**Hand-over note: climbing robot for a teaching laboratory**

I visited a university laboratory that teaches robotics and animal movement side by side. They want a four-legged robot built like a gecko, with toes and a tail, that climbs an upright wall. Students will run it, measure it and repair it. With two partner laboratories they would take five a year.

What they asked for:

- It climbs straight up clean, dry window glass, glazed tile and acrylic indoors, at 10 mm/s or more.
- The grip leaves no mark, and no hose or power lead trails from the robot.
- Ready to climb, it weighs no more than 500 g. It carries nothing but itself.
- It stays within 700 mm by 300 mm on the wall, wherever its legs are. That is the clear width of their test panels.
- It runs from a 7.4 V battery on board, for at least 10 minutes of climbing between charges.
- While it climbs, they want to read the pull of each foot along the wall, up to 3 N.
- Their programmer ends in a six-way RJ12 plug (6P6C), which must go straight in.
- Students will pick it up by the root of its tail. It should survive a jerk of twice its own weight there.
- The gripping surfaces will wear. A student should renew those of one foot in 15 minutes, with a screwdriver and a knife.

They have a soldering bench and hand tools, but no machine shop, so whatever breaks often must come from us as a spare or from a hobby shop.

Their budget points to about €1,200 a robot for materials and bought parts. At five a year there is little to spread tooling over. How it is made, and by whom, is open.

# The design

## What 500 g asks of a foot

At the limit the robot weighs 4.9 N. Two diagonal feet hold while the other two step, so a stuck foot carries 2.45 N along the wall. With the centre of mass about 25 mm out and the stuck feet 150 mm apart, the upper foot is pulled off with 4.9 × 25 / 150 = 0.8 N. I design for 1 N.

I budget 370 g, but the pieces add up to about 425 g by estimate. The structure is therefore loaded with 2.1 N a foot, while the motors are still sized at 500 g.

## The choices that shape the robot

| Question | Chosen | Rejected, and why |
|---|---|---|
| Grip | Soft slanted stalks, which grip when dragged toward the ankle | Suction needs a pump; a flat tacky sheet has no direction in which it lets go easily |
| Leg | Parallelogram | With a single link the foot would turn 53° on the wall in each stance |
| Toe drive | One servo a foot, with a differential | One servo a toe adds 12 × 11 g, which makes 557 g |
| Back | Flexible | On a rigid back, 1° of error in one lift moves a foot 1.2 mm, over half a stalk's height |
| Tail | 260 mm long, bearing on the wall | Without it the upper foot needs 0.8 N; with it, 4.9 × 25 / 560 = 0.2 N |
| Motors | Hobby servos | Bare gearmotors need separate encoders and drivers, which the budget doesn't allow |

## Keeping the toes pointed up the wall

Each leg has two 50 mm links on pivots 25 mm apart, so the foot keeps its heading. The stroke servo holds 130 N mm, which limits the link to 130 / 2.45 = 53 mm.

A front leg works from 38° forward to 15° back, and a rear leg from 15° forward to 38° back. Either gives 50 × (sin 38° + sin 15°) = 44 mm.

| Axis | Needed | Held / stall | What carries the load |
|---|---|---|---|
| Lift | 1 N × 70 mm = 0.07 N m | 0.09 / 0.18 N m | Servo horn at one end of the carrier, 3 mm pin at the other: 2.45 × 70 / 56 = 3 N each across the axis; the servo's shaft or the torso's bar takes 2.45 N along it |
| Stroke | 2.45 N × 50 mm = 0.12 N m | 0.13 / 0.26 N m | Aluminium bush in a reamed 10 mm bore |
| Toes | 4 × 0.8 N × 7.4 mm = 0.024 N m, plus friction | 0.09 / 0.18 N m | Cable in a fixed sleeve |

The gearing is inside the servos. The 0.8 N a wire is an estimate.

The legs have no sideways axis. Two stuck feet swing on arcs, so the body sways by about 5°. The soft ankles allow 6° of yaw for this.

## Reading the pull at the shoulder

The stroke servo turns an arm, and only a rubber spring carries that turn to the driven link. I estimate 34 N mm a degree. A foot's 2.1 N then turns it 2.1 × 50 / 34 = 3°, which moves a Hall sensor, 20 mm out, by 1 mm between two magnets. The arm meets a stop at 6°, or about 4 N.

## Peeling from the tip

A toe is seven hard segments on a soft backing, with a wire through their ridges. The backing is thickest at the root, so the tip curls first. The wire pulls to peel, and pushes to press the toe down.

The toe servo sits at the shoulder and drives the opposite foot, which gives its sleeve an easy bend. Its drum moves the cable 9 mm in pull and 3.3 mm in push: 12.3 / 7.4 rad, or 95°. At the foot the cable draws a rocker, and two wire loops slide round it, so four toes share one pull.

The stalks are 0.55 mm thick and 1.9 mm high, leaning 20°. Our moulds fill nothing much finer.

## A back that bends but doesn't stretch

Three vertebrae sit on a soft core between two stiff torsos. Three 2.4 mm aramid rods take stretch and sag. The side rods slide 2.1 mm in the front torso until their collars stop them. At 17.5 mm from the middle that is 7° of bend.

The tail has three sections on polyester straps, with an aramid rod above them. Strap and rod work as a pair, so the joints need no hinge pins.

## Making five a year

Printing needs no tools, so it takes every hard piece with a complex shape. Moulds are kept for what must be soft.

| Pieces | Material | Process | What it asks of the shape |
|---|---|---|---|
| Torsos, vertebrae, carriers, tail, guards, decks, covers, hubs, sole plates, toe segments | Resin | Resin printing | Supports on faces that don't run; fitted bores reamed |
| Nose, arms, links, forelimbs, rockers | Resin | Milled from plate | Flat outlines with corners a cutter can reach |
| Drums | Resin | Turned, then milled | Round, with pockets from one end |
| Pivot posts, lift pins, bushes, ankle spacers | Aluminium 7075-T6 | Turned | Steps along one axis |
| Rocker pins, cable nipples | Brass C360 | Turned and drilled | Simple cross holes |
| Spine cores, ankles | Rubber, 20 Shore A | Moulded | Must strip off their cores |
| Toe backings | Rubber, 20 Shore A | Cast cold on to the segments | Undercut pockets as keys |
| Toe pads | Silicone, 10 Shore A | Moulded on to their cloth | Straight stalks, all leaning one way |
| Springs; straps; cloths; cell pads | Natural rubber; PET; polyester fabric; foam | Laser cut | Flat |
| Boards | FR4 | Board line | – |

Servos, cells, rods, tubes, wire rope, sensors, magnets and screws are bought.

## Power, leads and the order of building

Two 480 mAh cells in series give 7.4 V. Three 5 V converters feed four servos each, and the logic has its own regulator. Leads from the front run over the spine and are tied down at both torsos.

Assembly starts with the spine and torsos. Shoulders, links, feet, differentials and toe drives follow. Cells, tail and controller come late, because tail and controller block the driver's way to the rear lift servos. Toe wires are crimped and main cables clamped last, with the toes flat.

For a worn pad, one screw frees the sole plate. The pad then peels off its tape, together with its cloth.

## Check against the brief

| Target | Verdict |
|---|---|
| Climbs glass, tile and acrylic | To be tested. Each of eight toes must hold about 0.5 N; the pads' adhesion is unproven |
| 10 mm/s | To be tested. Two 44 mm stances in 6.4 s give 14 mm/s without slip |
| No marks, no trailing lead | No lead: met. Marks: to be tested |
| 500 g | To be weighed; about 425 g by estimate, which is 55 g over my budget |
| 700 × 300 mm | Met: 614 mm with a front leg fully forward; 262 mm wide with legs square, about 290 mm with the back bent to its stop and the body swayed by 5° |
| 7.4 V, 10 minutes | Voltage met. Duration to be tested: at an estimated 2.3 A, 0.48 / 2.3 h = 12.5 minutes |
| Foot pull to 3 N | To be tested by calibration; the stop comes at about 4 N, but above 130 / 50 = 2.6 N the stroke servo can hold only briefly. Nothing in the model sends the readings out during a climb yet: the controller needs a radio |
| RJ12 plug | Met: upright socket on the controller |
| Jerk by the tail | To be tested; I estimate 36 MPa at the tail's seat, against about 45 MPa for the resin |
| Pads of one foot in 15 minutes | To be tested |
| Spares | Servos and screws from a hobby shop; we must supply the rest |
| €1,200 | Not costed: prices for bought parts, moulds and machining must be added up before release. Hobby servos and tool-free printing serve it |

Weak spots:

- Two legs on one side can meet if both are driven to their ends, so the controller must keep to the stance ranges. It must also keep the two front lifts under about 22° in sum, where the toe servos meet.
- If a foot jams and its toe servo stalls, the cable pulls 180 / 7.4 = 24 N. The deck's floor alone would then see 24 / 6.2 + 24 × 2.25 / 1.13 = 52 MPa, more than the resin bears. The controller must cut the pull short, but nothing in the model tells it of a jam. This stays open: the deck's 1.1 mm floor must be thickened, or the toe servos' current sensed.
- The back twists by an estimated 6° under 1 N at the feet. That moves a foot 93 × sin 6° = 10 mm, while the swing lifts it by 2° to 12°, or 2 to 15 mm. So clearance from the wall isn't shown; a higher swing or a stiffer back must be worked out first.
- The lift servos can't hold a trot on a level floor: 2.1 N × 70 mm is 0.15 N m, against 0.09 held.

design.py (build123d, millimetres) builds the pieces and their assembly, and ends with product, the parts list, where each made piece names the folder of its shop programs. Its other words: bodies: what moves as one, the first standing still; joins: how the copies of a body hold; joints: a tree, each at 0 in the pose drawn; stops: copies that meet at the end of a range; loops: pins that close a linkage; couples: gears, screws, belts and cables; springs: their two ends; cables: drawn only; order: each copy with the way it comes from, and how far; show: about six seconds of the product at work; slings: cloth or cord fast to two bodies; bends: pressed aside as the other moves; yearly: how many are made in a year; spec: the ratings, loads, sizes and flows of such a product; drives: what moves each axis. Part 1 of 3:

FILE: design.py
"""A four-legged gecko robot that climbs glass on sixteen toes with directional adhesive pads."""

import math
from collections import namedtuple
from functools import cache

from build123d import *


# x runs from the nose to the tail, z away from the wall; x = 0 is the middle of the spine.
SOFT_SHORE, SPRING_SHORE, PAD_SHORE = 20, 65, 10  # Shore A: of spine, ankles and toe backings; of the shoulder springs; of the pads
ON_FLOOR = (Align.CENTER, Align.CENTER, Align.MIN)
FROM_ORIGIN = (Align.MIN, Align.CENTER, Align.MIN)
GLUE, SOFT_GLUE = 0.1, 0.03  # bond line round a hard piece in its seat, and round a soft one, which gives
LEAD_IN = 0.3  # chamfer of pins and bores
M2, M2_PITCH, M2_CLEAR, M2_HEAD_ROOM = 2.0, 0.4, 2.2, 4.6
NUT_FLATS, NUT_H, NUT_PLAY = 4.0, 1.6, 0.1
WASHER, WASHER_SCREW_L = (6.0, 0.6), 8  # ISO 10644: an M2 screw with its large washer captive
TAPPING_PILOT, TAPPING_CLEAR, TAPPING_BOSS = 1.8, 2.5, 4.8  # for 2.2 thread-forming screws

# Servos, measured along the output shaft from the bottom of the case
Servo = namedtuple("Servo", "length width body boss offset lug_z lug_t lug_span holes spline teeth tip hub_d hub_h")
SMALL = Servo(23.6, 11.6, 21.5, 24.0, 6.0, 16.5, 1.8, 32.3, 28.3, 4.9, 25, 27.4, 7.0, 3.2)  # HS-65HB size: lift and toes
LARGE = Servo(29.8, 12.0, 26.5, 29.6, 7.5, 19.5, 2.0, 40.0, 35.0, 5.8, 24, 33.0, 8.0, 4.2)  # HS-81 size: stroke
LUG_HOLE, CASE_SCREW_INSET, SPLINE_TOOTH, OUTPUT_THREAD = 2.3, 1.8, 0.2, 5.5
HORN_GAP, HORN_SPAN, HORN_ARM, HORN_T, HORN_SINK = 0.1, 12.4, 3.6, 1.6, 0.8  # cross horn, cut short
HORN_PLAY, CASE_PLAY = 2 * GLUE, 0.4

# Torsos; x is given for the rear one, and the front one is the same turned round
BELLY_Z, PLATE_T, WAIST_W, BAR_W = 9.0, 2.0, 20.0, 54.0
PLATE_TOP = BELLY_Z + PLATE_T
WAIST_H, WAIST_WALL, DRAIN_D = 5.5, 1.0, 4.0
SPINE_END, SPINE_BAR_T, SPINE_BAR_TOP = 31.0, 4.7, 17.0
BAR_POCKET, BAR_POCKET_Y = (2.7, 17.0, 4.5), 17.0
BULKHEAD_X, BULKHEAD_T, LUG_SCREW_DEPTH = 97.4, 4.2, 5.2
TORSO_END = BULKHEAD_X + BULKHEAD_T
EAR_FEET, NOTCH_R = (((27.0, 9.0), (28.0, 12.0), (33.6, 17.0)), ((30.5, 9.0), (32.5, 12.0), (34.5, 15.0))), 1.0  # y and z on the bulkhead's two faces
LIFT_Y, LIFT_Z = 22.5, 21.0
LIFT_PIN_D, LIFT_PIN_L, LIFT_PIN_HEAD, POST_R = 3.0, 8.5, (4.6, 1.0), 4.0
NECK_W, NECK_FLARE, NECK_RISE, NECK_DRAIN_D = 22.0, 3.0, 4.0, 3.0  # between the rear bulkhead and the cell box
APRON_END, NOSE_SCREW = 113.0, (107.5, 23.0)
NOSE_TIP, NOSE_INNER_TIP, NOSE_T = 152.0, 144.0, 4.0
NOSE_OUTER, NOSE_INNER = ((135.0, 18.5), 27.0), ((131.0, 12.5), 19.5)  # a point on each arc, and its half width at the root

# Spine
CORE_W, CORE_Z, CORE_TOP, CORE_SEAT = 10.0, 10.5, 28.0, 4.0
CORE_WALL = 1.8
VERTEBRA_PITCH, RIB_SPAN, RIB_ROOT, RIB_TIP, RIB_BAR = 19.5, 63.0, 13.5, 10.5, 2.4
RIB_Z, RIB_T, ARCH_OUT, ARCH_IN = 11.5, 3.0, 1.2, 0.8
STRAND_D, STRAND_Y, STRAND_Z, TOP_STRAND_Z = 2.4, 17.5, 15.9, 31.0
STRAND_GUIDE = 2.5  # reamed bores of the front torso, in which the side rods slide
STRAND_BOSS, SOCKET_L = 5.0, CORE_SEAT + 1.5
STRAND_L, STRAND_COLLAR, COLLAR_ROOM = 76.0, (3.2, 2.5), 7.0  # the side rods slide 2.1 to their collars, which is 7 degrees of bend
TIE_X, TIE_Z, TIE_D, TIE_EYE = SPINE_END + SOCKET_L / 2, 34.0, 0.6, (3.6, 3.0, 2.8)

# Tail, measured along itself from its root
TAIL_ROOT, TAIL_L, TAIL_T, TAIL_GAP = 170.0, 260.0, 1.6, 3.5
TAIL_SLOPE = math.degrees(math.asin(BELLY_Z / TAIL_L))  # its ring bears on the wall
TAIL_JOINTS = (14.0, 94.0, 194.0)
TAIL_WIDTHS = ((29.0, 16.5, 21.5), (21.5, 11.0, 11.0), (11.0, 7.0, 9.0))  # at the front, the middle and the rear of each section
RING_START, RING_CORNER, RING_W, RING_BAR, RING_T = 220.0, 230.0, 29.0, 3.4, 3.5
TAIL_STRAND_D, TAIL_STRAND_L, TAIL_STRAND_Z = 2.0, 220.0, (12.0, 5.2)
RIDGE_FOOT, RIDGE_SHOULDER, RIDGE_TOP = (8.5, 6.6), 3.5, 3.4
STRAP, STRAP_PEG_D = (20.0, 7.0, 1.0), 2.2
MOUNT_START, MOUNT_SCREW, MOUNT_SEAT = -7.5, (2.0, 7.5), (11.0, 12.0, 5.0)  # the seat's end, its width there and its depth
MOUNT_BAR_H, MOUNT_HEEL_H, CHEEK_Y, CHEEK_T, CHEEK_END, SEAT_RIB = 4.5, 8.5, 11.2, 1.6, 5.0, 4.0

# Shoulders
CARRIER_X, CARRIER_W, CARRIER_T = 66.5, 20.0, 3.2
CARRIER_PIN_END, CARRIER_HORN_END = 30.3, 26.1  # from the middle of the stroke servo
HORN_PLATE, HORN_PLATE_T = (13.0, 14.0), 4.5
PIVOT_PITCH = LARGE.offset + LARGE.holes / 2  # the passive link turns under the servo's front lug
LINK_L, LINK_T, LINK_PLAY, PIVOT_PLAY = 50.0, 4.2, 0.04, 0.04
FORELIMB_Z, FORELIMB_T = 6.0, 3.0
LINK_FLOOR = FORELIMB_Z + FORELIMB_T
LINK_Z = LINK_FLOOR + LINK_PLAY
LINK_CEILING = LINK_Z + LINK_T + LINK_PLAY
HORN_SUNK = 0.2  # below the face of the stroke arm, so that no moulding rubs on the link
STROKE_SERVO_Z = LINK_FLOOR - HORN_SUNK + LARGE.hub_h + HORN_GAP + LARGE.boss
CARRIER_TOP = STROKE_SERVO_Z - LARGE.lug_z - LARGE.lug_t
PIVOT_BORE, PIVOT_L, PIVOT_HEAD, PIVOT_SLOT, PIVOT_BOSS = 6.0, LINK_CEILING - LINK_FLOOR, (9.0, 1.2), (1.0, 0.6), 10.0
SPIGOT_BORE, SPIGOT_PLAY, SPIGOT_SOCKET, SHOULDER_BREAK = 3.5, 0.03, 3.6, 0.15
PIVOT_D, SPIGOT_D, SPIGOT_L = PIVOT_BORE - PIVOT_PLAY, SPIGOT_BORE - SPIGOT_PLAY, FORELIMB_T - 0.2  # the spigot ends short of the screw's washer
DRIVEN_W, WINDOW_W, WINDOW_ENDS, WINDOW_R = 18.0, 12.0, (8.0, 42.0), 2.0
EYE_BORE, EYE_RECESS, BUSH_L, BUSH_FLANGE = 10.0, 13.0, 2.8, (12.5, 0.8)
BUSH_D, BUSH_BORE, EYE_T = EYE_BORE - PIVOT_PLAY, LARGE.hub_d + 2 * GLUE, BUSH_L - 2 * LINK_PLAY
PASSIVE_EYE, PASSIVE_W, PASSIVE_NECK, PASSIVE_STEP = 11.0, 9.0, 5.0, 37.0
FLUTE_W, FLUTE_DEPTH, FLUTE_ENDS = 5.0, 2.0, (10.0, 32.0)
ARM_HUB, ARM_T, ARM_ROOT_W, ARM_W, ARM_L = 16.0, 3.0, 8.0, 4.6, 31.0
TONGUE_START, TONGUE_H, WEDGE_START, WEDGE_TIP = 11.0, 4.0, 26.5, 2.0
SPRING_START, SPRING_W, SPRING_HEAD, SPRING_T = 27.5, 6.5, 3.0, 3.0
SPRING_FLOOR = LINK_T - SPRING_T  # under the spring's head
SENSOR_R, HALL, MAGNET, MAGNET_Y, MAGNET_BOSS = 20.0, (3.0, 4.0, 1.5), (3.0, 2.0), 7.0, 5.1
HALL_LEG, HALL_LEG_L, HALL_PITCH = 0.4, 3.5, 1.27  # cropped
HALL_SEAT, MAGNET_SEAT = (SENSOR_R - HALL[0] / 2 - GLUE, WEDGE_START - 0.5), MAGNET[0] + GLUE
CUTTER_R = 1.6  # inside corners of milled pieces

# Toe drive
TOE_SERVO = {-1: ((-109.5, 6.0, 38.5), 20.0), 1: ((6.8, 10.0, 30.0), 0.0)}  # bottom of the right servo, and its toe-in
DRUM_D, DRUM_WEB, DRUM_GROOVE, DRUM_ROOT_D, DRUM_BORE = 16.6, 1.2, 1.2, 14.0, SMALL.hub_d + 2 * GLUE
NOTCH_W, NIPPLE_D, NIPPLE_L, NIPPLE_R = 2.0, 1.9, 3.4, 7.3
NIPPLE_WRAP, HOOD_WRAP = 50.0, 135.0  # from where the cable leaves the drum: the nipple stays under the hood all its way
CABLE_D, SLEEVE_D, WIRE_D = 0.8, 2.0, 0.36  # both ropes are 7 x 7
CABLE_R = (DRUM_ROOT_D + CABLE_D) / 2
DRUM_Z = SMALL.boss + HORN_GAP + 0.2
GROOVE_Z, DRUM_POCKET_Z = 1.7, SMALL.boss + HORN_GAP + SMALL.hub_h + HORN_T - DRUM_Z
DRUM_W, DRUM_BORE_L, NOTCH_L = DRUM_POCKET_Z + DRUM_WEB, DRUM_POCKET_Z - HORN_T + GLUE, NIPPLE_L + 2 * GLUE
GUARD_R, GUARD_PLAY, GUARD_TAIL, GUARD_FOOT_T = 10.6, 0.4, 23.5, 3.0
GUARD_TOP, GUARD_WAIST, BEVEL = 28.6, (3.0, 10.0), 0.5
CABLE_WAY, GUARD_SLOT_L = CABLE_D + 0.4, 12.0  # the sleeve has the same bore

# Forelimb, measured forward from the driven link's elbow
HEADING = 17.0  # outward from straight ahead
EAR = (PIVOT_PITCH * math.cos(math.radians(HEADING)), PIVOT_PITCH * math.sin(math.radians(HEADING)))
FORELIMB_W, FORELIMB_EYE, NECK_END, TONGUE_W, ANKLE_U = 11.0, 14.0, 30.5, 6.5, 43.0
DECK_PEG_U, DECK_SCREW_U, DECK_POST_W, PEG_D = 14.5, 18.5, 5.6, 2.3
DECK_ENDS, DECK_WIDTHS, DECK_Z, DECK_TOP = (-8.0, 21.0), (7.0, 13.0), 5.8, 12.0
DECK_BAR_L, DECK_BAR_W, DECK_WINDOW_START, SLEEVE_SEAT = 4.8, 25.0, -3.0, 4.0
WIRE_LEVEL = 8.6  # above the forelimb
ROCKER_U, ROCKER, ROCKER_PLAY = 11.5, (8.0, 25.0, 3.0), 0.2
ROCKER_PULL, ROCKER_PUSH = 9.0, 3.3
LOOP_X, LOOP_Y, LOOP_R = 1.5, 7.3, 10 * WIRE_D  # the middle of a loop on the rocker, and its bend
TRACK_LINER, TRACK_W, CABLE_NOTCH = (1.4, 0.8), 1.5, (2.5, 2.2)
PUSH_TUBE, PUSH_TUBE_L, PUSH_TUBE_NOSE, PUSH_TUBE_PLAY = (1.1, 0.9), 23.0, 1.8, 0.3  # its nose lies ahead of the rocker pin's axis
ROCKER_PIN_D, ROCKER_PIN_L, ROCKER_BORE, SLOT_W = 3.2, 5.8, 4.5, 3.6
ROCKER_COLLAR_D, ROCKER_COLLAR_L, CROSS_HOLE = ROCKER_BORE - 0.06, ROCKER[2], CABLE_D + 0.1
PIN_CROSS_HOLE = PUSH_TUBE[0] + 0.1
SET_SCREW_D, SET_SCREW_L, SET_SCREW_PITCH, SET_SCREW_DEPTHS = 1.6, 2.0, 0.35, (3.1, 3.7)  # tapped and drilled
GUIDE_D, GUIDE_SEAT, WIRE_HOLE = 1.2, 3.0, 0.8

# Foot, measured from the point where the lines of the toes meet
FOOT_U, TOE_ANGLES = 35.0, (-45.0, -15.0, 15.0, 45.0)
ANKLE_X, ANKLE_WALL, HEEL_X = ANKLE_U - FOOT_U, 1.2, -2.5
ANKLE_GRIP, ANKLE_RELIEF, HEEL_PAD, ANKLE_YAW = 0.1, 0.2, (1.0, 2.0), 6.0
ANKLE_FLARE = (ANKLE_X - HEEL_X) * math.tan(math.radians(ANKLE_YAW)) + ANKLE_GRIP
SPACER, SPACER_PLAY, ANKLE_HOLE = (3.0, 2.1), 0.2, 3.5  # the tongue tilts by 8 degrees on the spacer
STALK_LEAN, STALK_TIP = 20.0, 30.0
# The tip faces lie flat on the glass from 0.23 N a toe; its share of the weight, 0.5 N, is enough to turn them by 48 degrees.
STALK_D, STALK_H, STALK_PITCH = 0.55, 1.9, 1.28
PAD_T, CLOTH_T, BACKING_T = 0.6, 0.2, 0.9
CLOTH_Z = STALK_H + PAD_T
BACKING_Z = CLOTH_Z + CLOTH_T
SOLE_Z = BACKING_Z + BACKING_T
TOE_SEAT, TOE_CLAMP, TOE_ROOT, TOE_WIDEST, TOE_TIP = 12.0, 16.5, 19.6, 39.0, 52.0
TOE_HINGE, TOE_PEG_R, TOE_PEG_D, TOE_SQUEEZE = (TOE_CLAMP + TOE_ROOT) / 2, (TOE_SEAT + TOE_CLAMP) / 2, 1.6, 0.2
TOE_PEG_CLEAR = 2.4  # the ankle's spacer centres the sole plate, whose holes clear the pegs of any printed hub
TOE_HALF_WIDTHS = (4.0, 8.3, 5.4)  # of the pad, at the root, the widest place and the tip
BACKING_INSET, SEGMENT_INSET = 0.6, 0.8
SEGMENTS, SEGMENT_PITCH, SEGMENT_GAP, RIDGE_GAP, SEGMENT_EDGE, SEGMENT_RIDGE = 7, 4.2, 1.0, 1.5, 0.9, 3.2
# The backing is thicker at the living hinges, most at the root, so that the toe rolls back from its tip:
# the rocker's pull, 0.8 N a wire, bends them by 10, 11, 13, 15, 19, 21 and 24 degrees, and takes 1.2 to 1.4 of each ridge gap.
ROOT_BEAD, BEADS = 2.6, (0.9, 0.6, 0.4, 0.2, 0.1)
KEY_MOUTH, KEY_FLOOR, KEY_DEPTH, KEY_R = 1.2, 2.0, 0.8, 0.25  # two undercut pockets under each segment
WIRE_TIP_Z, WIRE_ARC_R = SOLE_Z + 1.7, 105.0
LINER_D, LINER_BORE, LINER_L, CRIMP_L, CRIMP_SHIFT = 1.2, 0.6, 2.6, 4.0, 0.8
HUB_TOP, HUB_BOSS_TOP, HUB_SCREW_Z, PLATE_FLOOR, PLATE_HEEL = 11.4, 12.6, 11.5, 1.5, 3.5
SPACER_Z = PLATE_FLOOR + NUT_H
SPACER_L = HUB_SCREW_Z - SPACER_Z
GUIDE_LUGS = ((9.0, -10.0, -25.0), (12.2, -4.0, 0.0), (12.2, 4.0, 0.0), (9.0, 10.0, 25.0))  # x, y and heading of each mouth
GUIDE_LUG, GUIDE_LUG_Z, GUIDE_DIP = (4.0, 3.2, 7.0), 12.4, 17.0
TOE_CURL = 45.0

# Boards and cells
CONTROLLER, CONTROLLER_AT, CONTROLLER_HOLES = (46.0, 66.0, 1.2), (145.0, 0.0, 18.2), (38.0, 59.0)
SENSOR_BOARD, SENSOR_BOARD_X, SENSOR_BOARD_Z = (25.0, 16.0, 1.0), (52.0, 79.0), 15.2
SENSOR_BOARD_HOLES = ((-9.0, -4.6), (9.0, 4.6))
BOARD_HOLE, CONTROLLER_CORNER, SENSOR_BOARD_CORNER = 2.4, 3.0, 1.0
HALL_SOCKET, BUS_SOCKET = (-8.0, 4.0), (7.6, -4.0)  # on a sensor board
PLUG, PLUG_X, PLUG_PITCH = (7.6, 2.5, 11.0), -17.6, 3.7  # on the controller
BUS_SOCKETS = [(-10.0, y) for y in (-12.6, -4.2, 4.2, 12.6)]
LAMPS, JACK_AT, JACK, JACK_STOP = {"Green lamp": (-11.0, 29.5), "Red lamp": (-2.0, 29.5)}, (18.5, 13.5), (13.6, 13.2, 16.0), 1.5
# The standard hole pattern of a six-way modular jack: two pegs, and two staggered rows of pins at these distances from them
JACK_PEG_X, JACK_PEG_SPAN, JACK_PEG_HOLE, JACK_PEG, JACK_ROWS, JACK_PITCH = 3.4, 10.16, 3.25, (3.1, 3.0), (6.35, 8.89), 1.27
JACK_LEDGE = (3.0, 17.0, 1.0)  # the board runs on under the jack: length, width and corner
SWITCH_AT, SWITCH, SWITCH_KNOB, SWITCH_PITCH = (1.0, -29.4), (12.7, 6.6, 6.35), (3.9, 3.9, 5.1), 4.7  # C&K 1101
CELL_SOCKETS, CELL_PLUG, CELL_PLUG_PITCH = {-1: (17.0, -23.2), 1: (17.0, -16.8)}, (10.2, 5.2, 16.0), 5.0  # XT30, one for the cell of each side
CELL, CELL_PLAY, CELL_LIP, KEEL_W = (30.5, 30.5, 7.3), 0.4, 0.5, 2.0  # the largest 703028 with its protection board
CELL_TABS, CELL_TAB_Z = (6.0, 10.0), 5.5  # where the leads leave the protection board
TRAY_Z, TRAY_T, ROOF_T, FINGER_WINDOW = 4.2, 1.0, 0.9, 25.0  # the roof stays 3 under the controller, whose leads are clipped to 2
FOAM, FOAM_TOP, FOAM_NOSE, FOAM_GAP = (18.0, 2.5, 8.0), 8.0, 0.8, 1.8
CELL_Y, CELL_Z = (KEEL_W + CELL_PLAY + CELL[1]) / 2, TRAY_Z + TRAY_T

# The legs as they stand: side +1 is the robot's right, end -1 its front, stroke in degrees forward
Leg = namedtuple("Leg", "name side end stroke")
LEGS = (Leg("front left", -1, -1, -32.0), Leg("front right", 1, -1, 33.0), Leg("rear left", -1, 1, 8.0), Leg("rear right", 1, 1, -40.0))
STROKE_RANGE, LIFT_RANGE = 45.0, (-12.0, 18.0)


# ---------------------------------------------------------------- shared features

def sin(degrees):
    return math.sin(math.radians(degrees))


def cos(degrees):
    return math.cos(math.radians(degrees))


def tan(degrees):
    return math.tan(math.radians(degrees))


def both_sides(points):
    """A closed outline from its half on the positive side of the first axis."""
    return [*points, *((a, -b) for a, b in reversed(points) if b)]


def both_hands(points):
    """A closed outline from its half on the positive side of the second axis."""
    return [*points, *((-a, b) for a, b in reversed(points) if a)]


def outline(points, mode=Mode.ADD):
    """The polygon through the points, facing up whichever way they run."""
    area = sum(a[0] * b[1] - b[0] * a[1] for a, b in zip(points, [*points[1:], points[0]]))
    return Polygon(*(points if area > 0 else points[::-1]), align=None, mode=mode)


def lug_holes(servo):
    """x of the lug beside the output, and of the far one."""
    return servo.offset - servo.holes / 2, servo.offset + servo.holes / 2


def horn_top(servo):
    return servo.boss + HORN_GAP + servo.hub_h + HORN_T


def cross(play=0.0):
    with BuildSketch(mode=Mode.PRIVATE) as sketch:
        for turn in (45, -45):
            SlotOverall(HORN_SPAN + play, HORN_ARM + play, rotation=turn)
    return sketch.sketch


def spline(servo):
    with BuildSketch(mode=Mode.PRIVATE) as sketch:
        radii = (servo.spline / 2, servo.spline / 2 - SPLINE_TOOTH)
        outline([(radii[k % 2] * cos(180 * k / servo.teeth), radii[k % 2] * sin(180 * k / servo.teeth)) for k in range(2 * servo.teeth)])
    return sketch.sketch


def round_top(width, bottom, top):
    """An upright section with a half round top, for a plane across x."""
    with BuildSketch(mode=Mode.PRIVATE) as sketch:
        with Locations((0, bottom)):
            Rectangle(width, top - width / 2 - bottom, align=(Align.CENTER, Align.MIN))
        with Locations((0, top - width / 2)):
            Circle(width / 2)
    return sketch.sketch


def inside_corners(sketch):
    """The vertices of an outline that a round cutter can't reach."""
    face = sketch.faces()[0]
    share = lambda v: sum(face.is_inside((v.X + 0.05 * cos(a), v.Y + 0.05 * sin(a), 0)) for a in range(5, 360, 10))
    return [v for v in face.vertices() if share(v) > 19]


def toe_servo_plane(end, side=1):
    (x, y, z), toe_in = TOE_SERVO[end]
    return Plane((x, side * y, z), x_dir=(cos(toe_in), side * sin(toe_in), 0), z_dir=(-sin(toe_in), side * cos(toe_in), 0))


TAIL = Location((TAIL_ROOT, 0, BELLY_Z), (0, TAIL_SLOPE, 0))


# ---------------------------------------------------------------- torsos, nose and spine

def torso(side_strand_bore):
    """The I-shaped frame that both torsos share: spine bar, waist and the bulkhead of the lift servos."""
    bar_end = SPINE_END + SPINE_BAR_T
    waist_l = BULKHEAD_X - bar_end
    lug_screws = [(side * (LIFT_Y - x), LIFT_Z) for side in (-1, 1) for x in lug_holes(SMALL)]
    with BuildPart(mode=Mode.PRIVATE) as part:
        with BuildSketch(Plane.XY.offset(BELLY_Z)) as plate:
            outline(both_sides([(SPINE_END, BAR_W / 2), (bar_end, BAR_W / 2), (bar_end, WAIST_W / 2), (BULKHEAD_X, WAIST_W / 2), (BULKHEAD_X, BAR_W / 2), (TORSO_END, BAR_W / 2)]))
            fillet([v for v in plate.vertices() if abs(abs(v.Y) - WAIST_W / 2) < 0.01], 8)
        extrude(amount=PLATE_T)
        with Locations((bar_end, 0, BELLY_Z + WAIST_H / 2)):
            Box(waist_l, WAIST_W, WAIST_H, align=(Align.MIN, Align.CENTER, Align.CENTER))
            Box(waist_l, WAIST_W - 2 * WAIST_WALL, WAIST_H - 2 * WAIST_WALL, align=(Align.MIN, Align.CENTER, Align.CENTER), mode=Mode.SUBTRACT)
        with Locations((bar_end + waist_l / 2, 0, BELLY_Z)), GridLocations(waist_l / 2 - DRAIN_D, 0, 3, 1):
            Cylinder(DRAIN_D / 2, WAIST_WALL, align=ON_FLOOR, mode=Mode.SUBTRACT)
        # spine bar, hollow underneath, with the posts of the lift pins and the bosses of the side strands
        with BuildSketch(Plane.YZ.offset(SPINE_END)):
            with Locations((0, BELLY_Z)):
                Rectangle(BAR_W, SPINE_BAR_TOP - BELLY_Z, align=(Align.CENTER, Align.MIN))
            with Locations((-LIFT_Y, 0), (LIFT_Y, 0)):
                add(round_top(2 * POST_R, BELLY_Z, LIFT_Z + POST_R))
            with Locations((-STRAND_Y, STRAND_Z), (STRAND_Y, STRAND_Z)):
                Circle(STRAND_BOSS / 2)
                Circle(side_strand_bore / 2, mode=Mode.SUBTRACT)
            with Locations((-LIFT_Y, LIFT_Z), (LIFT_Y, LIFT_Z)):
                Circle(LIFT_PIN_D / 2 + GLUE, mode=Mode.SUBTRACT)
        extrude(amount=SPINE_BAR_T)
        with BuildSketch(Plane((SPINE_END + SPINE_BAR_T / 2, 0, BELLY_Z))):
            with GridLocations(0, 2 * BAR_POCKET_Y, 1, 2):
                SlotOverall(BAR_POCKET[1], BAR_POCKET[0], rotation=90)
        extrude(amount=BAR_POCKET[2], mode=Mode.SUBTRACT)
        # socket of the spine core, with the top strand's hole and the eye of a cable tie
        with BuildSketch(Plane.YZ.offset(SPINE_END)):
            add(round_top(CORE_W + 3, BELLY_Z, TOP_STRAND_Z + STRAND_BOSS / 2))
            with Locations((0, TOP_STRAND_Z)):
                Circle(STRAND_D / 2 + GLUE, mode=Mode.SUBTRACT)
        extrude(amount=SOCKET_L)
        with BuildSketch(Plane.YZ.offset(SPINE_END)):
            add(round_top(CORE_W + 2 * SOFT_GLUE, CORE_Z - SOFT_GLUE, CORE_TOP + SOFT_GLUE))
        extrude(amount=CORE_SEAT, mode=Mode.SUBTRACT)
        with Locations((TIE_X, 0, TIE_Z)):
            Box(*TIE_EYE)
            Cylinder(TIE_D, CORE_W, rotation=(90, 0, 0), mode=Mode.SUBTRACT)
        # bulkhead, notched for two servo cases; the feet of its ears widen away from the links
        for x, foot in zip((BULKHEAD_X, TORSO_END), EAR_FEET):
            with BuildSketch(Plane.YZ.offset(x)) as wall:
                outline(both_hands([*foot, (foot[-1][0], LIFT_Z + 3)]))
                fillet(wall.vertices().group_by(Axis.Y)[-1], 2)
        loft(ruled=True)
        with BuildSketch(Plane.YZ.offset(TORSO_END)):
            with Locations(*lug_screws):
                Circle(TAPPING_BOSS / 2 + 0.1)
        extrude(amount=-LUG_SCREW_DEPTH)
        with BuildSketch(Plane.YZ.offset(TORSO_END)):
            with Locations(*[(side * (LIFT_Y - SMALL.offset), LIFT_Z) for side in (-1, 1)]):
                RectangleRounded(SMALL.length + CASE_PLAY, SMALL.width + CASE_PLAY, NOTCH_R)
            with Locations(*lug_screws):
                Circle(TAPPING_PILOT / 2)
        extrude(amount=-LUG_SCREW_DEPTH, mode=Mode.SUBTRACT)
        # bosses of two sensor boards
        with Locations(*[(x + a, b, BELLY_Z) for x in SENSOR_BOARD_X for a, b in SENSOR_BOARD_HOLES]):
            Cylinder(TAPPING_BOSS / 2, SENSOR_BOARD_Z - BELLY_Z, align=ON_FLOOR)
            Hole(TAPPING_PILOT / 2)
    return part.part


@cache
def make_front_torso():
    with BuildPart() as part:
        add(torso(STRAND_GUIDE))
        # lead-in of the side rods
        with Locations(Plane.YZ.offset(SPINE_END)), Locations((-STRAND_Y, STRAND_Z), (STRAND_Y, STRAND_Z)):
            Cone(STRAND_GUIDE / 2 + LEAD_IN, STRAND_GUIDE / 2, LEAD_IN, align=ON_FLOOR, mode=Mode.SUBTRACT)
        # two ledges under the nose
        with BuildSketch(Plane.XY.offset(BELLY_Z)) as ledges:
            with Locations((TORSO_END, -NOSE_SCREW[1]), (TORSO_END, NOSE_SCREW[1])):
                Rectangle(APRON_END - TORSO_END, BAR_W - 2 * NOSE_SCREW[1], align=(Align.MIN, Align.CENTER))
            fillet(ledges.vertices().group_by(Axis.X)[-1], 3)
        extrude(amount=PLATE_T)
        with Locations(*[(NOSE_SCREW[0], side * NOSE_SCREW[1], PLATE_TOP) for side in (-1, 1)]):
            Hole(M2_CLEAR / 2, PLATE_T)
    return part.part


def controller_holes():
    return [(a * CONTROLLER_HOLES[0] / 2, b * CONTROLLER_HOLES[1] / 2) for a in (-1, 1) for b in (-1, 1)]


def neck(box_x, box_top):
    """A closed box that deepens from the bulkhead to the cell box, so that its skins run on into that box's floor and roof.
    A jerk of 2 g by the tail puts 21 MPa in it, and 20 N on a cell's plug, with the waist held, 32."""
    waist_top, length = BELLY_Z + WAIST_H, box_x - TORSO_END
    side = lambda wall: [(TORSO_END, BELLY_Z + wall), (box_x, TRAY_Z + wall), (box_x, box_top - wall), (box_x - NECK_RISE, waist_top - wall), (TORSO_END, waist_top - wall)]
    with BuildPart(mode=Mode.PRIVATE) as part:
        with BuildSketch(Plane.XZ):
            outline(side(0))
        extrude(amount=NECK_W / 2 + NECK_FLARE, both=True)
        with BuildSketch():
            with Locations((TORSO_END + length / 2, 0)), GridLocations(0, NECK_W + 3 * NECK_FLARE, 1, 2):
                RectangleRounded(length, 3 * NECK_FLARE, NECK_FLARE)
        extrude(amount=box_top, mode=Mode.SUBTRACT)
        with BuildSketch(Plane.XZ):
            outline(side(WAIST_WALL))
        extrude(amount=NECK_W / 2 - WAIST_WALL, both=True, mode=Mode.SUBTRACT)
        with Locations((TORSO_END + length / 2, 0, 0)), GridLocations(length / 3, 0, 2, 1):
            Cylinder(NECK_DRAIN_D / 2, BELLY_Z + WAIST_WALL, align=ON_FLOOR, mode=Mode.SUBTRACT)
    return part.part


def tail_seat(box_x, box_top):
    """A ribbed tray between two cheeks that reach the cell box's floor and roof. It stays below the way of a driver to the lift servos' screws.
    A jerk of 2 g by the tail, 1320 N mm, puts 36 MPa at the feet of the cheeks."""
    (end, end_w, depth), (screw_s, _), half = MOUNT_SEAT, MOUNT_SCREW, CHEEK_Y + CHEEK_T
    start, bar = box_x - TAIL_ROOT - TRAY_T / 2, screw_s - TAPPING_BOSS / 2
    with BuildPart(mode=Mode.PRIVATE) as part:
        with BuildSketch(Plane(TAIL)):
            outline(both_sides([(start, half), (CHEEK_END, half), (end, end_w / 2)]))
            with Locations(*both_sides([MOUNT_SCREW])):
                Circle(TAPPING_PILOT / 2, mode=Mode.SUBTRACT)
        extrude(amount=-depth)
        with BuildSketch(Plane(TAIL)):
            with Locations(((start + TRAY_T + bar) / 2, 0)), GridLocations(0, CHEEK_Y + SEAT_RIB / 2, 1, 2):
                RectangleRounded(bar - start - TRAY_T, CHEEK_Y - SEAT_RIB / 2, 2)
        extrude(amount=TRAY_T - depth, mode=Mode.SUBTRACT)
        with BuildSketch(Plane.XZ.offset(CHEEK_Y), Plane.XZ.offset(-half)):
            outline([(box_x, box_top), (box_x, BELLY_Z - 0.5), (TAIL_ROOT + CHEEK_END - 0.5, BELLY_Z - 0.5)])
        extrude(amount=CHEEK_T)
    return part.part


@cache
def make_rear_torso():
    x, _, board_z = CONTROLLER_AT
    slot_l, slot_h = CELL[0] + 2 * CELL_PLAY, CELL[2] + FOAM_GAP
    box_l, box_h = slot_l + 2 * TRAY_T, TRAY_T + slot_h + ROOF_T
    mouth, lip, roof = CONTROLLER[1] / 2, KEEL_W / 2 + CELL[1] + CELL_PLAY, CELL_Z + slot_h
    with BuildPart() as part:
        add(torso(STRAND_D + 2 * GLUE))
        add(neck(x - box_l / 2, roof + ROOF_T))
        # posts of the controller
        with Locations(*[(x + a, b, TRAY_Z) for a, b in controller_holes()]):
            Cylinder(TAPPING_BOSS / 2, board_z - TRAY_Z, align=ON_FLOOR)
        with Locations((x, 0, TRAY_Z)), GridLocations(0, CONTROLLER_HOLES[1], 1, 2):
            Box(CONTROLLER_HOLES[0], TAPPING_BOSS - 1, box_h, align=ON_FLOOR)
        with Locations(*[(x + a, b, board_z) for a, b in controller_holes()]):
            Hole(TAPPING_PILOT / 2)
        # a cell slides in on each side of the keel and drops behind a lip; a finger lifts it through the window
        with Locations((x, 0, TRAY_Z)):
            Box(box_l, CONTROLLER[1], box_h, align=ON_FLOOR)
        with BuildSketch(Plane.YZ.offset(x)):
            outline([(KEEL_W / 2, CELL_Z), (lip, CELL_Z), (lip, CELL_Z + CELL_LIP), (mouth - LEAD_IN, CELL_Z + CELL_LIP), (mouth, CELL_Z + CELL_LIP - LEAD_IN),
                     (mouth, roof + LEAD_IN), (mouth - 3 * LEAD_IN, roof), (KEEL_W / 2, roof)])
            mirror(about=Plane.YZ)
        extrude(amount=slot_l / 2, both=True, mode=Mode.SUBTRACT)
        with BuildSketch(Plane((x, 0, TRAY_Z))):
            with GridLocations(0, 2 * CELL_Y, 1, 2):
                RectangleRounded(FINGER_WINDOW, FINGER_WINDOW, 5)
        extrude(amount=TRAY_T, mode=Mode.SUBTRACT)
        add(tail_seat(x + box_l / 2, roof + ROOF_T))
    return part.part


@cache
def make_nose():
    """The pointed loop, with its root at x = 0."""
    (outer, outer_y), (inner, inner_y) = NOSE_OUTER, NOSE_INNER
    root = lambda p: (p[0] - TORSO_END, p[1])
    with BuildPart() as part:
        with BuildSketch() as sketch:
            with BuildLine():
                Polyline((APRON_END - TORSO_END, inner_y), (0, inner_y), (0, outer_y), (APRON_END - TORSO_END, outer_y - 0.5))
                ThreePointArc((APRON_END - TORSO_END, outer_y - 0.5), root(outer), root((NOSE_TIP, 0)))
                ThreePointArc((APRON_END - TORSO_END, inner_y), root(inner), root((NOSE_INNER_TIP, 0)))
                mirror(about=Plane.XZ)
            make_face()
            fillet([v for v in sketch.vertices() if abs(v.Y) < 0.01], CUTTER_R)
        extrude(amount=NOSE_T, dir=(0, 0, 1))
        with Locations(*[(*root((NOSE_SCREW[0], side * NOSE_SCREW[1])), NOSE_T) for side in (-1, 1)]):
            Hole(M2 / 2)
    return part.part


def arches():
    """x of a vertebra's two arches."""
    return [side * (RIB_ROOT - RIB_BAR) / 2 for side in (-1, 1)]


@cache
def make_spine_core():
    """One half, from the middle vertebra into its socket in a torso."""
    with BuildPart() as part:
        with BuildSketch(Plane.YZ):
            add(round_top(CORE_W, CORE_Z, CORE_TOP))
        extrude(amount=SPINE_END + CORE_SEAT)
        # a groove for each arch of the vertebrae
        with BuildSketch(*[Plane.YZ.offset(k * VERTEBRA_PITCH + x) for k in (0, 1) for x in arches()]):
            add(round_top(CORE_W + 1, RIB_Z, CORE_TOP + 0.5))
            add(round_top(CORE_W - 2 * ARCH_IN, RIB_Z, CORE_TOP - ARCH_IN), mode=Mode.SUBTRACT)
        extrude(amount=RIB_BAR / 2 + SOFT_GLUE, both=True, mode=Mode.SUBTRACT)
        # cored from below
        with BuildSketch(Plane.YZ.offset(CORE_WALL / 2)):
            add(round_top(CORE_W - 2 * CORE_WALL, CORE_Z, CORE_TOP - CORE_WALL))
        extrude(amount=SPINE_END - CORE_WALL / 2, mode=Mode.SUBTRACT)
    return part.part


@cache
def make_vertebra():
    """Two looped ribs, joined by two arches that straddle the core."""
    half = CORE_W / 2 + ARCH_OUT
    with BuildPart() as part:
        with BuildSketch(Plane.XY.offset(RIB_Z)):
            for inset, mode in ((0, Mode.ADD), (RIB_BAR, Mode.SUBTRACT)):
                with BuildSketch(mode=Mode.PRIVATE) as loop:
                    quarter = [(RIB_TIP / 2 - inset, RIB_SPAN / 2 - inset), (RIB_ROOT / 2 - inset, half)]
                    outline(both_hands(both_sides(quarter)))
                    fillet([v for v in loop.vertices() if abs(v.Y) > half + 1], 3.4 - inset)
                add(loop.sketch, mode=mode)
            Rectangle(RIB_ROOT + 1, 2 * half - 1, mode=Mode.SUBTRACT)
        extrude(amount=RIB_T)
        with BuildSketch(*[Plane.YZ.offset(x) for x in arches()]):
            add(round_top(2 * half, RIB_Z, CORE_TOP + ARCH_OUT))
            add(round_top(4.4, CORE_TOP, TOP_STRAND_Z))
            add(round_top(CORE_W - 2 * ARCH_IN + 2 * SOFT_GLUE, RIB_Z, CORE_TOP - ARCH_IN + SOFT_GLUE), mode=Mode.SUBTRACT)
            with Locations((0, TOP_STRAND_Z)):
                Circle(STRAND_D / 2 + 0.1, mode=Mode.SUBTRACT)
        extrude(amount=RIB_BAR / 2, both=True)
    return part.part


@cache
def make_spine_rod():
    """Three keep the spine from stretching and sagging. The top one is bonded in both torsos; the side ones slide in the front one."""
    with BuildPart() as part:
        Cylinder(STRAND_D / 2, STRAND_L, align=ON_FLOOR)
    return part.part


@cache
def make_rod_collar():
    """Ahead of the front torso's bar, it ends the spine's bend."""
    with BuildPart() as part:
        Cylinder(STRAND_COLLAR[0] / 2, STRAND_COLLAR[1], align=ON_FLOOR)
        Hole((STRAND_D + GLUE) / 2)
    return part.part


# ---------------------------------------------------------------- tail

def strand_height(s):
    return TAIL_STRAND_Z[0] + (TAIL_STRAND_Z[1] - TAIL_STRAND_Z[0]) * s / TAIL_STRAND_L


STRAND_PLANE = Plane((0, 0, TAIL_STRAND_Z[0]), x_dir=(0, 1, 0), z_dir=(TAIL_STRAND_L, 0, TAIL_STRAND_Z[1] - TAIL_STRAND_Z[0]))


def strand_groove():
    with BuildPart(mode=Mode.PRIVATE) as part:
        with BuildSketch(STRAND_PLANE.offset(-1)):
            with Locations((0, 2)):
                SlotCenterToCenter(4, TAIL_STRAND_D + 2 * GLUE, rotation=90)
        extrude(amount=TAIL_STRAND_L + 4)
    return part.part


def strap_plan(play=0.0):
    length, width, _ = STRAP
    with BuildSketch(mode=Mode.PRIVATE) as sketch:
        SlotOverall(length + play, width + play)
        with GridLocations(length - width, 0, 2, 1):
            Circle((STRAP_PEG_D + 2 * GLUE - play) / 2, mode=Mode.SUBTRACT)
    return sketch.sketch


def strap_pocket(s):
    """Leaves a peg standing on each side of the joint."""
    with BuildPart(mode=Mode.PRIVATE) as part:
        with BuildSketch(Plane((s, 0, STRAP[2]))):
            add(strap_plan(2 * GLUE))
        extrude(amount=-STRAP[2] - 1)
    return part.part


@cache
def make_tail_flexure():
    """It doesn't stretch, so the strand above it takes the tail's moment as a push or a pull: 5 N in climbing, 60 N if the robot is held level by the tail's root."""
    with BuildPart() as part:
        extrude(strap_plan(), amount=STRAP[2])
    return part.part


@cache
def make_tail_mount():
    """The tail's first link, with the socket of the strand."""
    end, (screw_s, screw_y) = TAIL_JOINTS[0] - TAIL_GAP / 2, MOUNT_SCREW
    with BuildPart() as part:
        with BuildSketch():
            outline(both_sides([(MOUNT_START, RIDGE_FOOT[0] / 2), (screw_s - 3, screw_y + 3), (CHEEK_END, screw_y + 3), (end, TAIL_WIDTHS[0][0] / 2)]))
        extrude(amount=TAIL_T)
        # a bar carries the pull of the screws to the ridge
        with BuildSketch():
            with Locations((screw_s, 0)):
                SlotCenterToCenter(2 * screw_y, TAPPING_BOSS, rotation=90)
        extrude(amount=MOUNT_BAR_H)
        with Locations(*both_sides([MOUNT_SCREW])):
            Hole(TAPPING_CLEAR / 2)
        with BuildSketch(Plane.XZ):
            outline([(MOUNT_START, 0), (end, 0), (end, strand_height(end)), (-1.2, TAIL_STRAND_Z[0]), (-1.2, MOUNT_HEEL_H), (MOUNT_START, RIDGE_SHOULDER)])
        extrude(amount=RIDGE_TOP / 2, both=True)
        with BuildSketch(Plane.YZ.offset(end)):
            outline(both_hands([(RIDGE_FOOT[0] / 2, 0), (RIDGE_FOOT[0] / 2, RIDGE_SHOULDER - 1), (RIDGE_TOP / 2, RIDGE_SHOULDER + 2)]))
        extrude(amount=-end)
        with Locations(STRAND_PLANE):
            with Locations((0, 0, -1.2)):
                Cylinder(STRAND_BOSS / 2, end + 1.2, align=ON_FLOOR)
            Cylinder(TAIL_STRAND_D / 2 + GLUE, end + 1, align=ON_FLOOR, mode=Mode.SUBTRACT)
        add(strap_pocket(TAIL_JOINTS[0]), mode=Mode.SUBTRACT)
    return part.part


def tail_section(k):
    """A waisted plate with a ridge that carries the strand."""
    start = TAIL_JOINTS[k] + TAIL_GAP / 2
    end = TAIL_JOINTS[k + 1] - TAIL_GAP / 2 if k < 2 else RING_START + 2
    front, middle, rear = (w / 2 for w in TAIL_WIDTHS[k])
    with BuildPart(mode=Mode.PRIVATE) as part:
        with BuildSketch():
            with BuildLine():
                ThreePointArc((start, front), (start + 0.6 * (end - start), middle), (end, rear))
                mirror(about=Plane.XZ)
                Line((start, front), (start, -front))
                Line((end, rear), (end, -rear))
            make_face()
        extrude(amount=TAIL_T, dir=(0, 0, 1))
        for s in (start, end):
            foot = (RIDGE_FOOT[0] + (RIDGE_FOOT[1] - RIDGE_FOOT[0]) * s / TAIL_STRAND_L) / 2
            with BuildSketch(Plane.YZ.offset(s)):
                outline(both_hands([(foot, TAIL_T - 1), (foot, RIDGE_SHOULDER), (RIDGE_TOP / 2, strand_height(s))]))
        loft(ruled=True)
        if k < 2:  # the ridge is hollow underneath
            for s in (start + STRAP[0] / 2, end - STRAP[0] / 2):
                with BuildSketch(Plane.YZ.offset(s)):
                    outline(both_hands([(2.3, -0.1), (2.1, RIDGE_SHOULDER - 0.5), (0.6, strand_height(s) - 2.4)]))
            loft(ruled=True, mode=Mode.SUBTRACT)
        add(strand_groove(), mode=Mode.SUBTRACT)
        for s in TAIL_JOINTS[k:k + 2]:
            add(strap_pocket(s), mode=Mode.SUBTRACT)
    return part.part


@cache
def make_tail_root():
    with BuildPart() as part:
        add(tail_section(0))
    return part.part


@cache
def make_tail_middle():
    with BuildPart() as part:
        add(tail_section(1))
    return part.part


@cache
def make_tail_tip():
    with BuildPart() as part:
        add(tail_section(2))
        with BuildSketch() as ring:
            with BuildLine():
                Polyline((RING_START - 2, 0), (RING_CORNER, RING_W / 2))
                ThreePointArc((RING_CORNER, RING_W / 2), (TAIL_L - 16, RING_W / 2 - 0.5), (TAIL_L - 8, RING_W / 2 - 3))
                TangentArc((TAIL_L, 0), (TAIL_L - 8, RING_W / 2 - 3), tangent=(0, 1))
                mirror(about=Plane.XZ)
            make_face()
            offset(amount=-RING_BAR, kind=Kind.INTERSECTION, mode=Mode.SUBTRACT)
            fillet([v for v in ring.vertices() if abs(v.X - RING_CORNER) < 0.01], 2)
        extrude(amount=RING_T, dir=(0, 0, 1))
        add(strand_groove(), mode=Mode.SUBTRACT)
    return part.part


@cache
def make_tail_strand():
    with BuildPart() as part:
        Cylinder(TAIL_STRAND_D / 2, TAIL_STRAND_L, align=ON_FLOOR)
    return part.part


# ---------------------------------------------------------------- shoulders and links

PIVOT_SEAT = (-LARGE.holes / 2, 0, LINK_CEILING - LIFT_Z)  # on a carrier

def carrier(end):
    """A right-hand carrier. Its origin lies on the lift axis, in the middle of the stroke servo."""
    top = CARRIER_TOP - LIFT_Z
    servo = toe_servo_plane(end)
    servo = Plane(servo.origin - Vector(end * CARRIER_X, LIFT_Y, LIFT_Z), x_dir=servo.x_dir, z_dir=servo.z_dir)
    horn_face = Plane((end * CARRIER_HORN_END, 0, 0), x_dir=(0, 1, 0), z_dir=(-end, 0, 0))
    pin_face = Plane((-end * CARRIER_PIN_END, 0, 0), x_dir=(0, 1, 0), z_dir=(end, 0, 0))
    with BuildPart(mode=Mode.PRIVATE) as part:
        with BuildSketch(Plane.XY.offset(top)) as oval:
            outline(both_sides([(-end * (CARRIER_PIN_END - 1), CARRIER_W / 2), (end * (CARRIER_HORN_END - 0.5), CARRIER_W / 2)]))
            fillet([v for v in oval.vertices() if v.X * end < 0], 9)
            fillet([v for v in oval.vertices() if v.X * end > CARRIER_HORN_END - 1], 3)
        extrude(amount=-CARRIER_T)
        with BuildSketch(horn_face):
            RectangleRounded(*HORN_PLATE, 3)
        extrude(amount=HORN_PLATE_T)
        with BuildSketch(pin_face):
            Circle(POST_R - 0.5)
        extrude(amount=8)
        with Locations(PIVOT_SEAT):
            Cylinder(PIVOT_BOSS / 2, CARRIER_TOP - LINK_CEILING, align=ON_FLOOR)
        with Locations((LARGE.holes / 2, 0, top - LUG_SCREW_DEPTH)):
            Cylinder(TAPPING_BOSS / 2 + 0.2, LUG_SCREW_DEPTH, align=ON_FLOOR)
        # bracket of the toe servo: over the lift servo at the front, over the spine bar at the rear
        if end < 0:
            bracket, y, width = [(-21.6, 5), (-21.6, 14), (-24, 21), (-27.8, 21), (-27.8, 9), (-25, 5)], 6.0, 11.0
        else:
            bracket, y, width = [(-23, 0), (-24, 6), (-31, 13), (-38, 13), (-38, 4.6), (-30.2, 4.6), (-30.2, 0)], 3.0, 6.0
        with BuildSketch(Plane.XZ.offset(-y)):
            outline(bracket)
        extrude(amount=width)
        with Locations(servo.offset(SMALL.lug_z)), Locations((SMALL.offset + SMALL.length / 2 + 0.15, 0)):
            Box(6, SMALL.width, 8.5, align=(Align.MIN, Align.CENTER, Align.MAX))
        with Locations(servo.offset(SMALL.lug_z)), Locations((lug_holes(SMALL)[1], 0)):
            Hole(TAPPING_PILOT / 2, 7)
        # window and screw holes of the stroke servo
        with Locations((0, 0, STROKE_SERVO_Z - LARGE.body - CASE_PLAY / 2 - LIFT_Z)):
            Box(LARGE.length + CASE_PLAY, LARGE.width + CASE_PLAY, LARGE.body, align=ON_FLOOR, mode=Mode.SUBTRACT)
        for x, d in ((-LARGE.holes / 2, M2_CLEAR), (LARGE.holes / 2, TAPPING_PILOT)):
            with Locations((x, 0, top)):
                Hole(d / 2, 10)
        # reamed socket of the pivot post's spigot
        with Locations(PIVOT_SEAT):
            Cylinder(SPIGOT_BORE / 2, SPIGOT_SOCKET, align=ON_FLOOR, mode=Mode.SUBTRACT)
            with Locations((0, 0, SPIGOT_SOCKET)):
                Cone(SPIGOT_BORE / 2, 0, SPIGOT_BORE / 2 / tan(59), align=ON_FLOOR, mode=Mode.SUBTRACT)
        if end < 0:  # room for the collar of a spine rod when the leg is lifted
            collar = (Rot(-LIFT_RANGE[1], 0, 0) * Pos(0, STRAND_Y - LIFT_Y, STRAND_Z - LIFT_Z)).position
            with BuildSketch(Plane.YZ.offset(CARRIER_PIN_END)):
                with Locations((collar.Y, collar.Z)):
                    SlotCenterToCenter(STRAND_COLLAR[0], STRAND_COLLAR[0] + 2 * LEAD_IN)
            extrude(amount=-COLLAR_ROOM, mode=Mode.SUBTRACT)
        # the lift axis: the horn is bonded in at one end, and the pin at the other keeps it on its spline
        extrude(horn_face * cross(HORN_PLAY), amount=HORN_T, dir=horn_face.z_dir, mode=Mode.SUBTRACT)
        with Locations(pin_face):
            Cylinder(LIFT_PIN_D / 2 + 0.1, 4.5, align=ON_FLOOR, mode=Mode.SUBTRACT)
            Cone(LIFT_PIN_D / 2 + 0.5, LIFT_PIN_D / 2, 0.5, align=ON_FLOOR, mode=Mode.SUBTRACT)
    return part.part


@cache
def make_front_right_carrier():
    with BuildPart() as part:
        add(carrier(-1))
    return part.part


@cache
def make_rear_right_carrier():
    with BuildPart() as part:
        add(carrier(1))
    return part.part


@cache
def make_front_left_carrier():
    with BuildPart() as part:
        mirror(make_front_right_carrier(), about=Plane.XZ)
    return part.part


@cache
def make_rear_left_carrier():
    with BuildPart() as part:
        mirror(make_rear_right_carrier(), about=Plane.XZ)
    return part.part


@cache
def make_lift_pin():
    with BuildPart() as part:
        Cylinder(LIFT_PIN_D / 2, LIFT_PIN_L, align=ON_FLOOR)
        chamfer(part.edges().sort_by(Axis.Z)[-1], LEAD_IN)
        Cylinder(LIFT_PIN_HEAD[0] / 2, LIFT_PIN_HEAD[1], align=(Align.CENTER, Align.CENTER, Align.MAX))
    return part.part


@cache
def make_pivot_post():
    """A link turns under its head. Its spigot locates it in the carrier or the forelimb, and a screw draws its shoulder down:
    0.08 N m, held against the slot, puts 12 MPa on the resin. With the links' play a foot moves 0.6 toward and from the wall."""
    with BuildPart() as part:
        Cylinder(PIVOT_D / 2, PIVOT_L, align=ON_FLOOR)
        chamfer(part.edges().sort_by(Axis.Z)[-1], SHOULDER_BREAK)
        Cylinder(SPIGOT_D / 2, PIVOT_L + SPIGOT_L, align=ON_FLOOR)
        chamfer(part.edges().sort_by(Axis.Z)[-1], LEAD_IN)
        Cylinder(PIVOT_HEAD[0] / 2, PIVOT_HEAD[1], align=(Align.CENTER, Align.CENTER, Align.MAX))
        Hole(M2 / 2)
        with Locations((0, 0, -PIVOT_HEAD[1])):
            Box(PIVOT_HEAD[0] + 1, *PIVOT_SLOT, align=ON_FLOOR, mode=Mode.SUBTRACT)
    return part.part


def wedge():
    """One side of the tip of the stroke arm's tongue."""
    return [(WEDGE_START, ARM_W / 2), (ARM_L, WEDGE_TIP / 2)]


@cache
def make_stroke_arm():
    """Keyed on the stroke servo's horn and clamped by the horn's screw. Its tongue stands in the driven link's window and ends in the spring."""
    with BuildPart() as part:
        with BuildSketch() as plan:
            Circle(ARM_HUB / 2)
            outline(both_sides([(0, ARM_ROOT_W / 2), *wedge()]))
            fillet(inside_corners(plan.sketch_local), 3)
        extrude(amount=-ARM_T)
        with BuildSketch():
            outline(both_sides([(TONGUE_START, ARM_W / 2), *wedge()]))
        extrude(amount=TONGUE_H)
        # the seat of the Hall sensor runs on under its legs and their joints
        with Locations((HALL_SEAT[0], 0, TONGUE_H - HALL[2])):
            Box(HALL_SEAT[1] - HALL_SEAT[0], ARM_W, HALL[2], align=FROM_ORIGIN, mode=Mode.SUBTRACT)
        extrude(cross(HORN_PLAY), amount=-HORN_SUNK - HORN_T, mode=Mode.SUBTRACT)
        Hole(BUSH_BORE / 2, HORN_SUNK + GLUE)
        Hole(M2_CLEAR / 2)
    return part.part


@cache
def make_shoulder_bush():
    """Bonded over the horn's hub, it stands on the stroke arm, and the driven link turns between the arm and its flange.
    Its own length sets the link's play, however deep the horn seats: the flange stays 0.5 under the servo's case."""
    with BuildPart() as part:
        Cylinder(BUSH_D / 2, BUSH_L, align=ON_FLOOR)
        chamfer(part.edges().sort_by(Axis.Z)[-1], LEAD_IN)
        Cylinder(BUSH_FLANGE[0] / 2, BUSH_FLANGE[1], align=(Align.CENTER, Align.CENTER, Align.MAX))
        Hole(BUSH_BORE / 2)
    return part.part


def link_window(end):
    with BuildSketch(mode=Mode.PRIVATE) as sketch:
        with Locations(((WINDOW_ENDS[0] + end) / 2, 0)):
            RectangleRounded(end - WINDOW_ENDS[0], WINDOW_W, WINDOW_R)
    return sketch.sketch


@cache
def make_driven_link():
    """Turns freely on the shoulder bush; the spring alone carries the stroke to it, until the tongue meets a magnet's boss."""
    with BuildPart() as part:
        with BuildSketch() as plan:
            with Locations((LINK_L / 2, 0)):
                SlotCenterToCenter(LINK_L, DRIVEN_W)
            add(link_window(WINDOW_ENDS[1] - SPRING_HEAD), mode=Mode.SUBTRACT)
            with Locations((SENSOR_R, -MAGNET_Y), (SENSOR_R, MAGNET_Y)):
                Circle(MAGNET_BOSS / 2)
            fillet(inside_corners(plan.sketch_local), CUTTER_R)
        extrude(amount=LINK_T)
        # seat of the spring's head, with a floor
        with BuildSketch(Plane.XY.offset(SPRING_FLOOR)):
            add(link_window(WINDOW_ENDS[1]))
            with Locations((SPRING_START, 0)):
                Rectangle(LINK_L, DRIVEN_W, align=(Align.MAX, Align.CENTER), mode=Mode.SUBTRACT)
        extrude(amount=SPRING_T, mode=Mode.SUBTRACT)
        with Locations((0, 0, LINK_T)):
            Hole(EYE_RECESS / 2, LINK_T - EYE_T)
        for x, top, bore in ((0, EYE_T, EYE_BORE), (LINK_L, LINK_T, PIVOT_BORE)):
            with Locations((x, 0, top)):
                CounterSinkHole(bore / 2, bore / 2 + LEAD_IN, counter_sink_angle=90)
        with Locations((SENSOR_R, -MAGNET_Y, LINK_T), (SENSOR_R, MAGNET_Y, LINK_T)):
            Hole(MAGNET_SEAT / 2, MAGNET[1])
    return part.part


@cache
def make_passive_link():
    with BuildPart() as part:
        with BuildSketch() as plan:
            with Locations((0, 0), (LINK_L, 0)):
                Circle(PASSIVE_EYE / 2)
            Rectangle(PASSIVE_STEP, PASSIVE_W, align=(Align.MIN, Align.CENTER))
            Rectangle(LINK_L, PASSIVE_NECK, align=(Align.MIN, Align.CENTER))
            fillet(inside_corners(plan.sketch_local), CUTTER_R)
        extrude(amount=LINK_T)
        with BuildSketch(Plane.XY.offset(LINK_T)):
            with Locations((sum(FLUTE_ENDS) / 2, 0)):
                SlotCenterToCenter(FLUTE_ENDS[1] - FLUTE_ENDS[0], FLUTE_W)
        extrude(amount=-FLUTE_DEPTH, mode=Mode.SUBTRACT)
        with Locations((0, 0, LINK_T), (LINK_L, 0, LINK_T)):
            CounterSinkHole(PIVOT_BORE / 2, PIVOT_BORE / 2 + LEAD_IN, counter_sink_angle=90)
    return part.part


@cache
def make_shoulder_spring():
    """A short beam, bonded on the tongue's wedge and, by its head, to the floor and walls of the link's seat.
    At 34 N mm a degree, a foot's 2.1 N turns it by 3 degrees and moves the magnets by 1; it takes the whole weight on one foot to reach the stop."""
    end = WINDOW_ENDS[1] - SOFT_GLUE
    with BuildPart() as part:
        with BuildSketch() as plan:
            outline(both_sides([(SPRING_START, SPRING_W / 2), (end - SPRING_HEAD, SPRING_W / 2), (end - SPRING_HEAD, WINDOW_W / 2 - SOFT_GLUE), (end, WINDOW_W / 2 - SOFT_GLUE)]))
            fillet(plan.vertices().group_by(Axis.X)[-1], WINDOW_R)
            fillet(inside_corners(plan.sketch_local), 0.5)
            outline(both_sides([(r + SOFT_GLUE, half + SOFT_GLUE) for r, half in wedge()]), mode=Mode.SUBTRACT)
        extrude(amount=SPRING_T)
    return part.part


@cache
def make_forelimb():
    """Flat, so that the left one is the right one turned over."""
    with BuildPart() as part:
        with BuildSketch() as plan:
            Circle(FORELIMB_EYE / 2)
            Rectangle(NECK_END, FORELIMB_W, align=(Align.MIN, Align.CENTER))
            with Locations(EAR):
                Circle(PASSIVE_EYE / 2)
            with Locations((ANKLE_U / 2, 0)):
                SlotCenterToCenter(ANKLE_U, TONGUE_W)
            outline([(EAR[0], 0), (NECK_END, 0), (NECK_END, FORELIMB_W / 2), (EAR[0] + PASSIVE_EYE / 2, EAR[1]), EAR])
            fillet(inside_corners(plan.sketch_local), CUTTER_R)
        extrude(amount=FORELIMB_T / 2, both=True)
        with Locations((0, 0), EAR):
            Hole(SPIGOT_BORE / 2)
        with Locations((DECK_PEG_U, 0), (DECK_SCREW_U, 0)):
            Hole(TAPPING_CLEAR / 2)
        with Locations((ANKLE_U, 0)):
            Hole(ANKLE_HOLE / 2)
    return part.part


# ---------------------------------------------------------------- toe drive

@cache
def make_drum():
    """Keyed on the toe servo's horn, whose screw clamps its face."""
    with BuildPart() as part:
        with BuildSketch(Plane.XZ):
            rim, root, bore = DRUM_D / 2, DRUM_ROOT_D / 2, M2_CLEAR / 2
            low, high = GROOVE_Z - DRUM_GROOVE / 2, GROOVE_Z + DRUM_GROOVE / 2
            outline([(bore, 0), (rim, 0), (rim, low), (root, low), (root, high), (rim, high), (rim, DRUM_W - BEVEL), (rim - BEVEL, DRUM_W), (bore, DRUM_W)])
        revolve(axis=Axis.Z)
        extrude(cross(HORN_PLAY), amount=DRUM_POCKET_Z, mode=Mode.SUBTRACT)
        Cylinder(DRUM_BORE / 2, DRUM_BORE_L, align=ON_FLOOR, mode=Mode.SUBTRACT)
        with BuildSketch():
            with Locations((-NIPPLE_R - NOTCH_W / 2, 0)):
                SlotCenterToCenter(NOTCH_W, NOTCH_W)
        extrude(amount=NOTCH_L, mode=Mode.SUBTRACT)
    return part.part


@cache
def make_cable_nipple():
    """Soldered on the main cable's end at the bench, and laid in the drum's notch before the drum goes under the guard."""
    with BuildPart() as part:
        Cylinder(NIPPLE_D / 2, NIPPLE_L)
        chamfer(part.edges().sort_by(Axis.Z)[-1], LEAD_IN)
        Cylinder(CROSS_HOLE / 2, NIPPLE_D + 1, rotation=(90, 0, 0), mode=Mode.SUBTRACT)
    return part.part
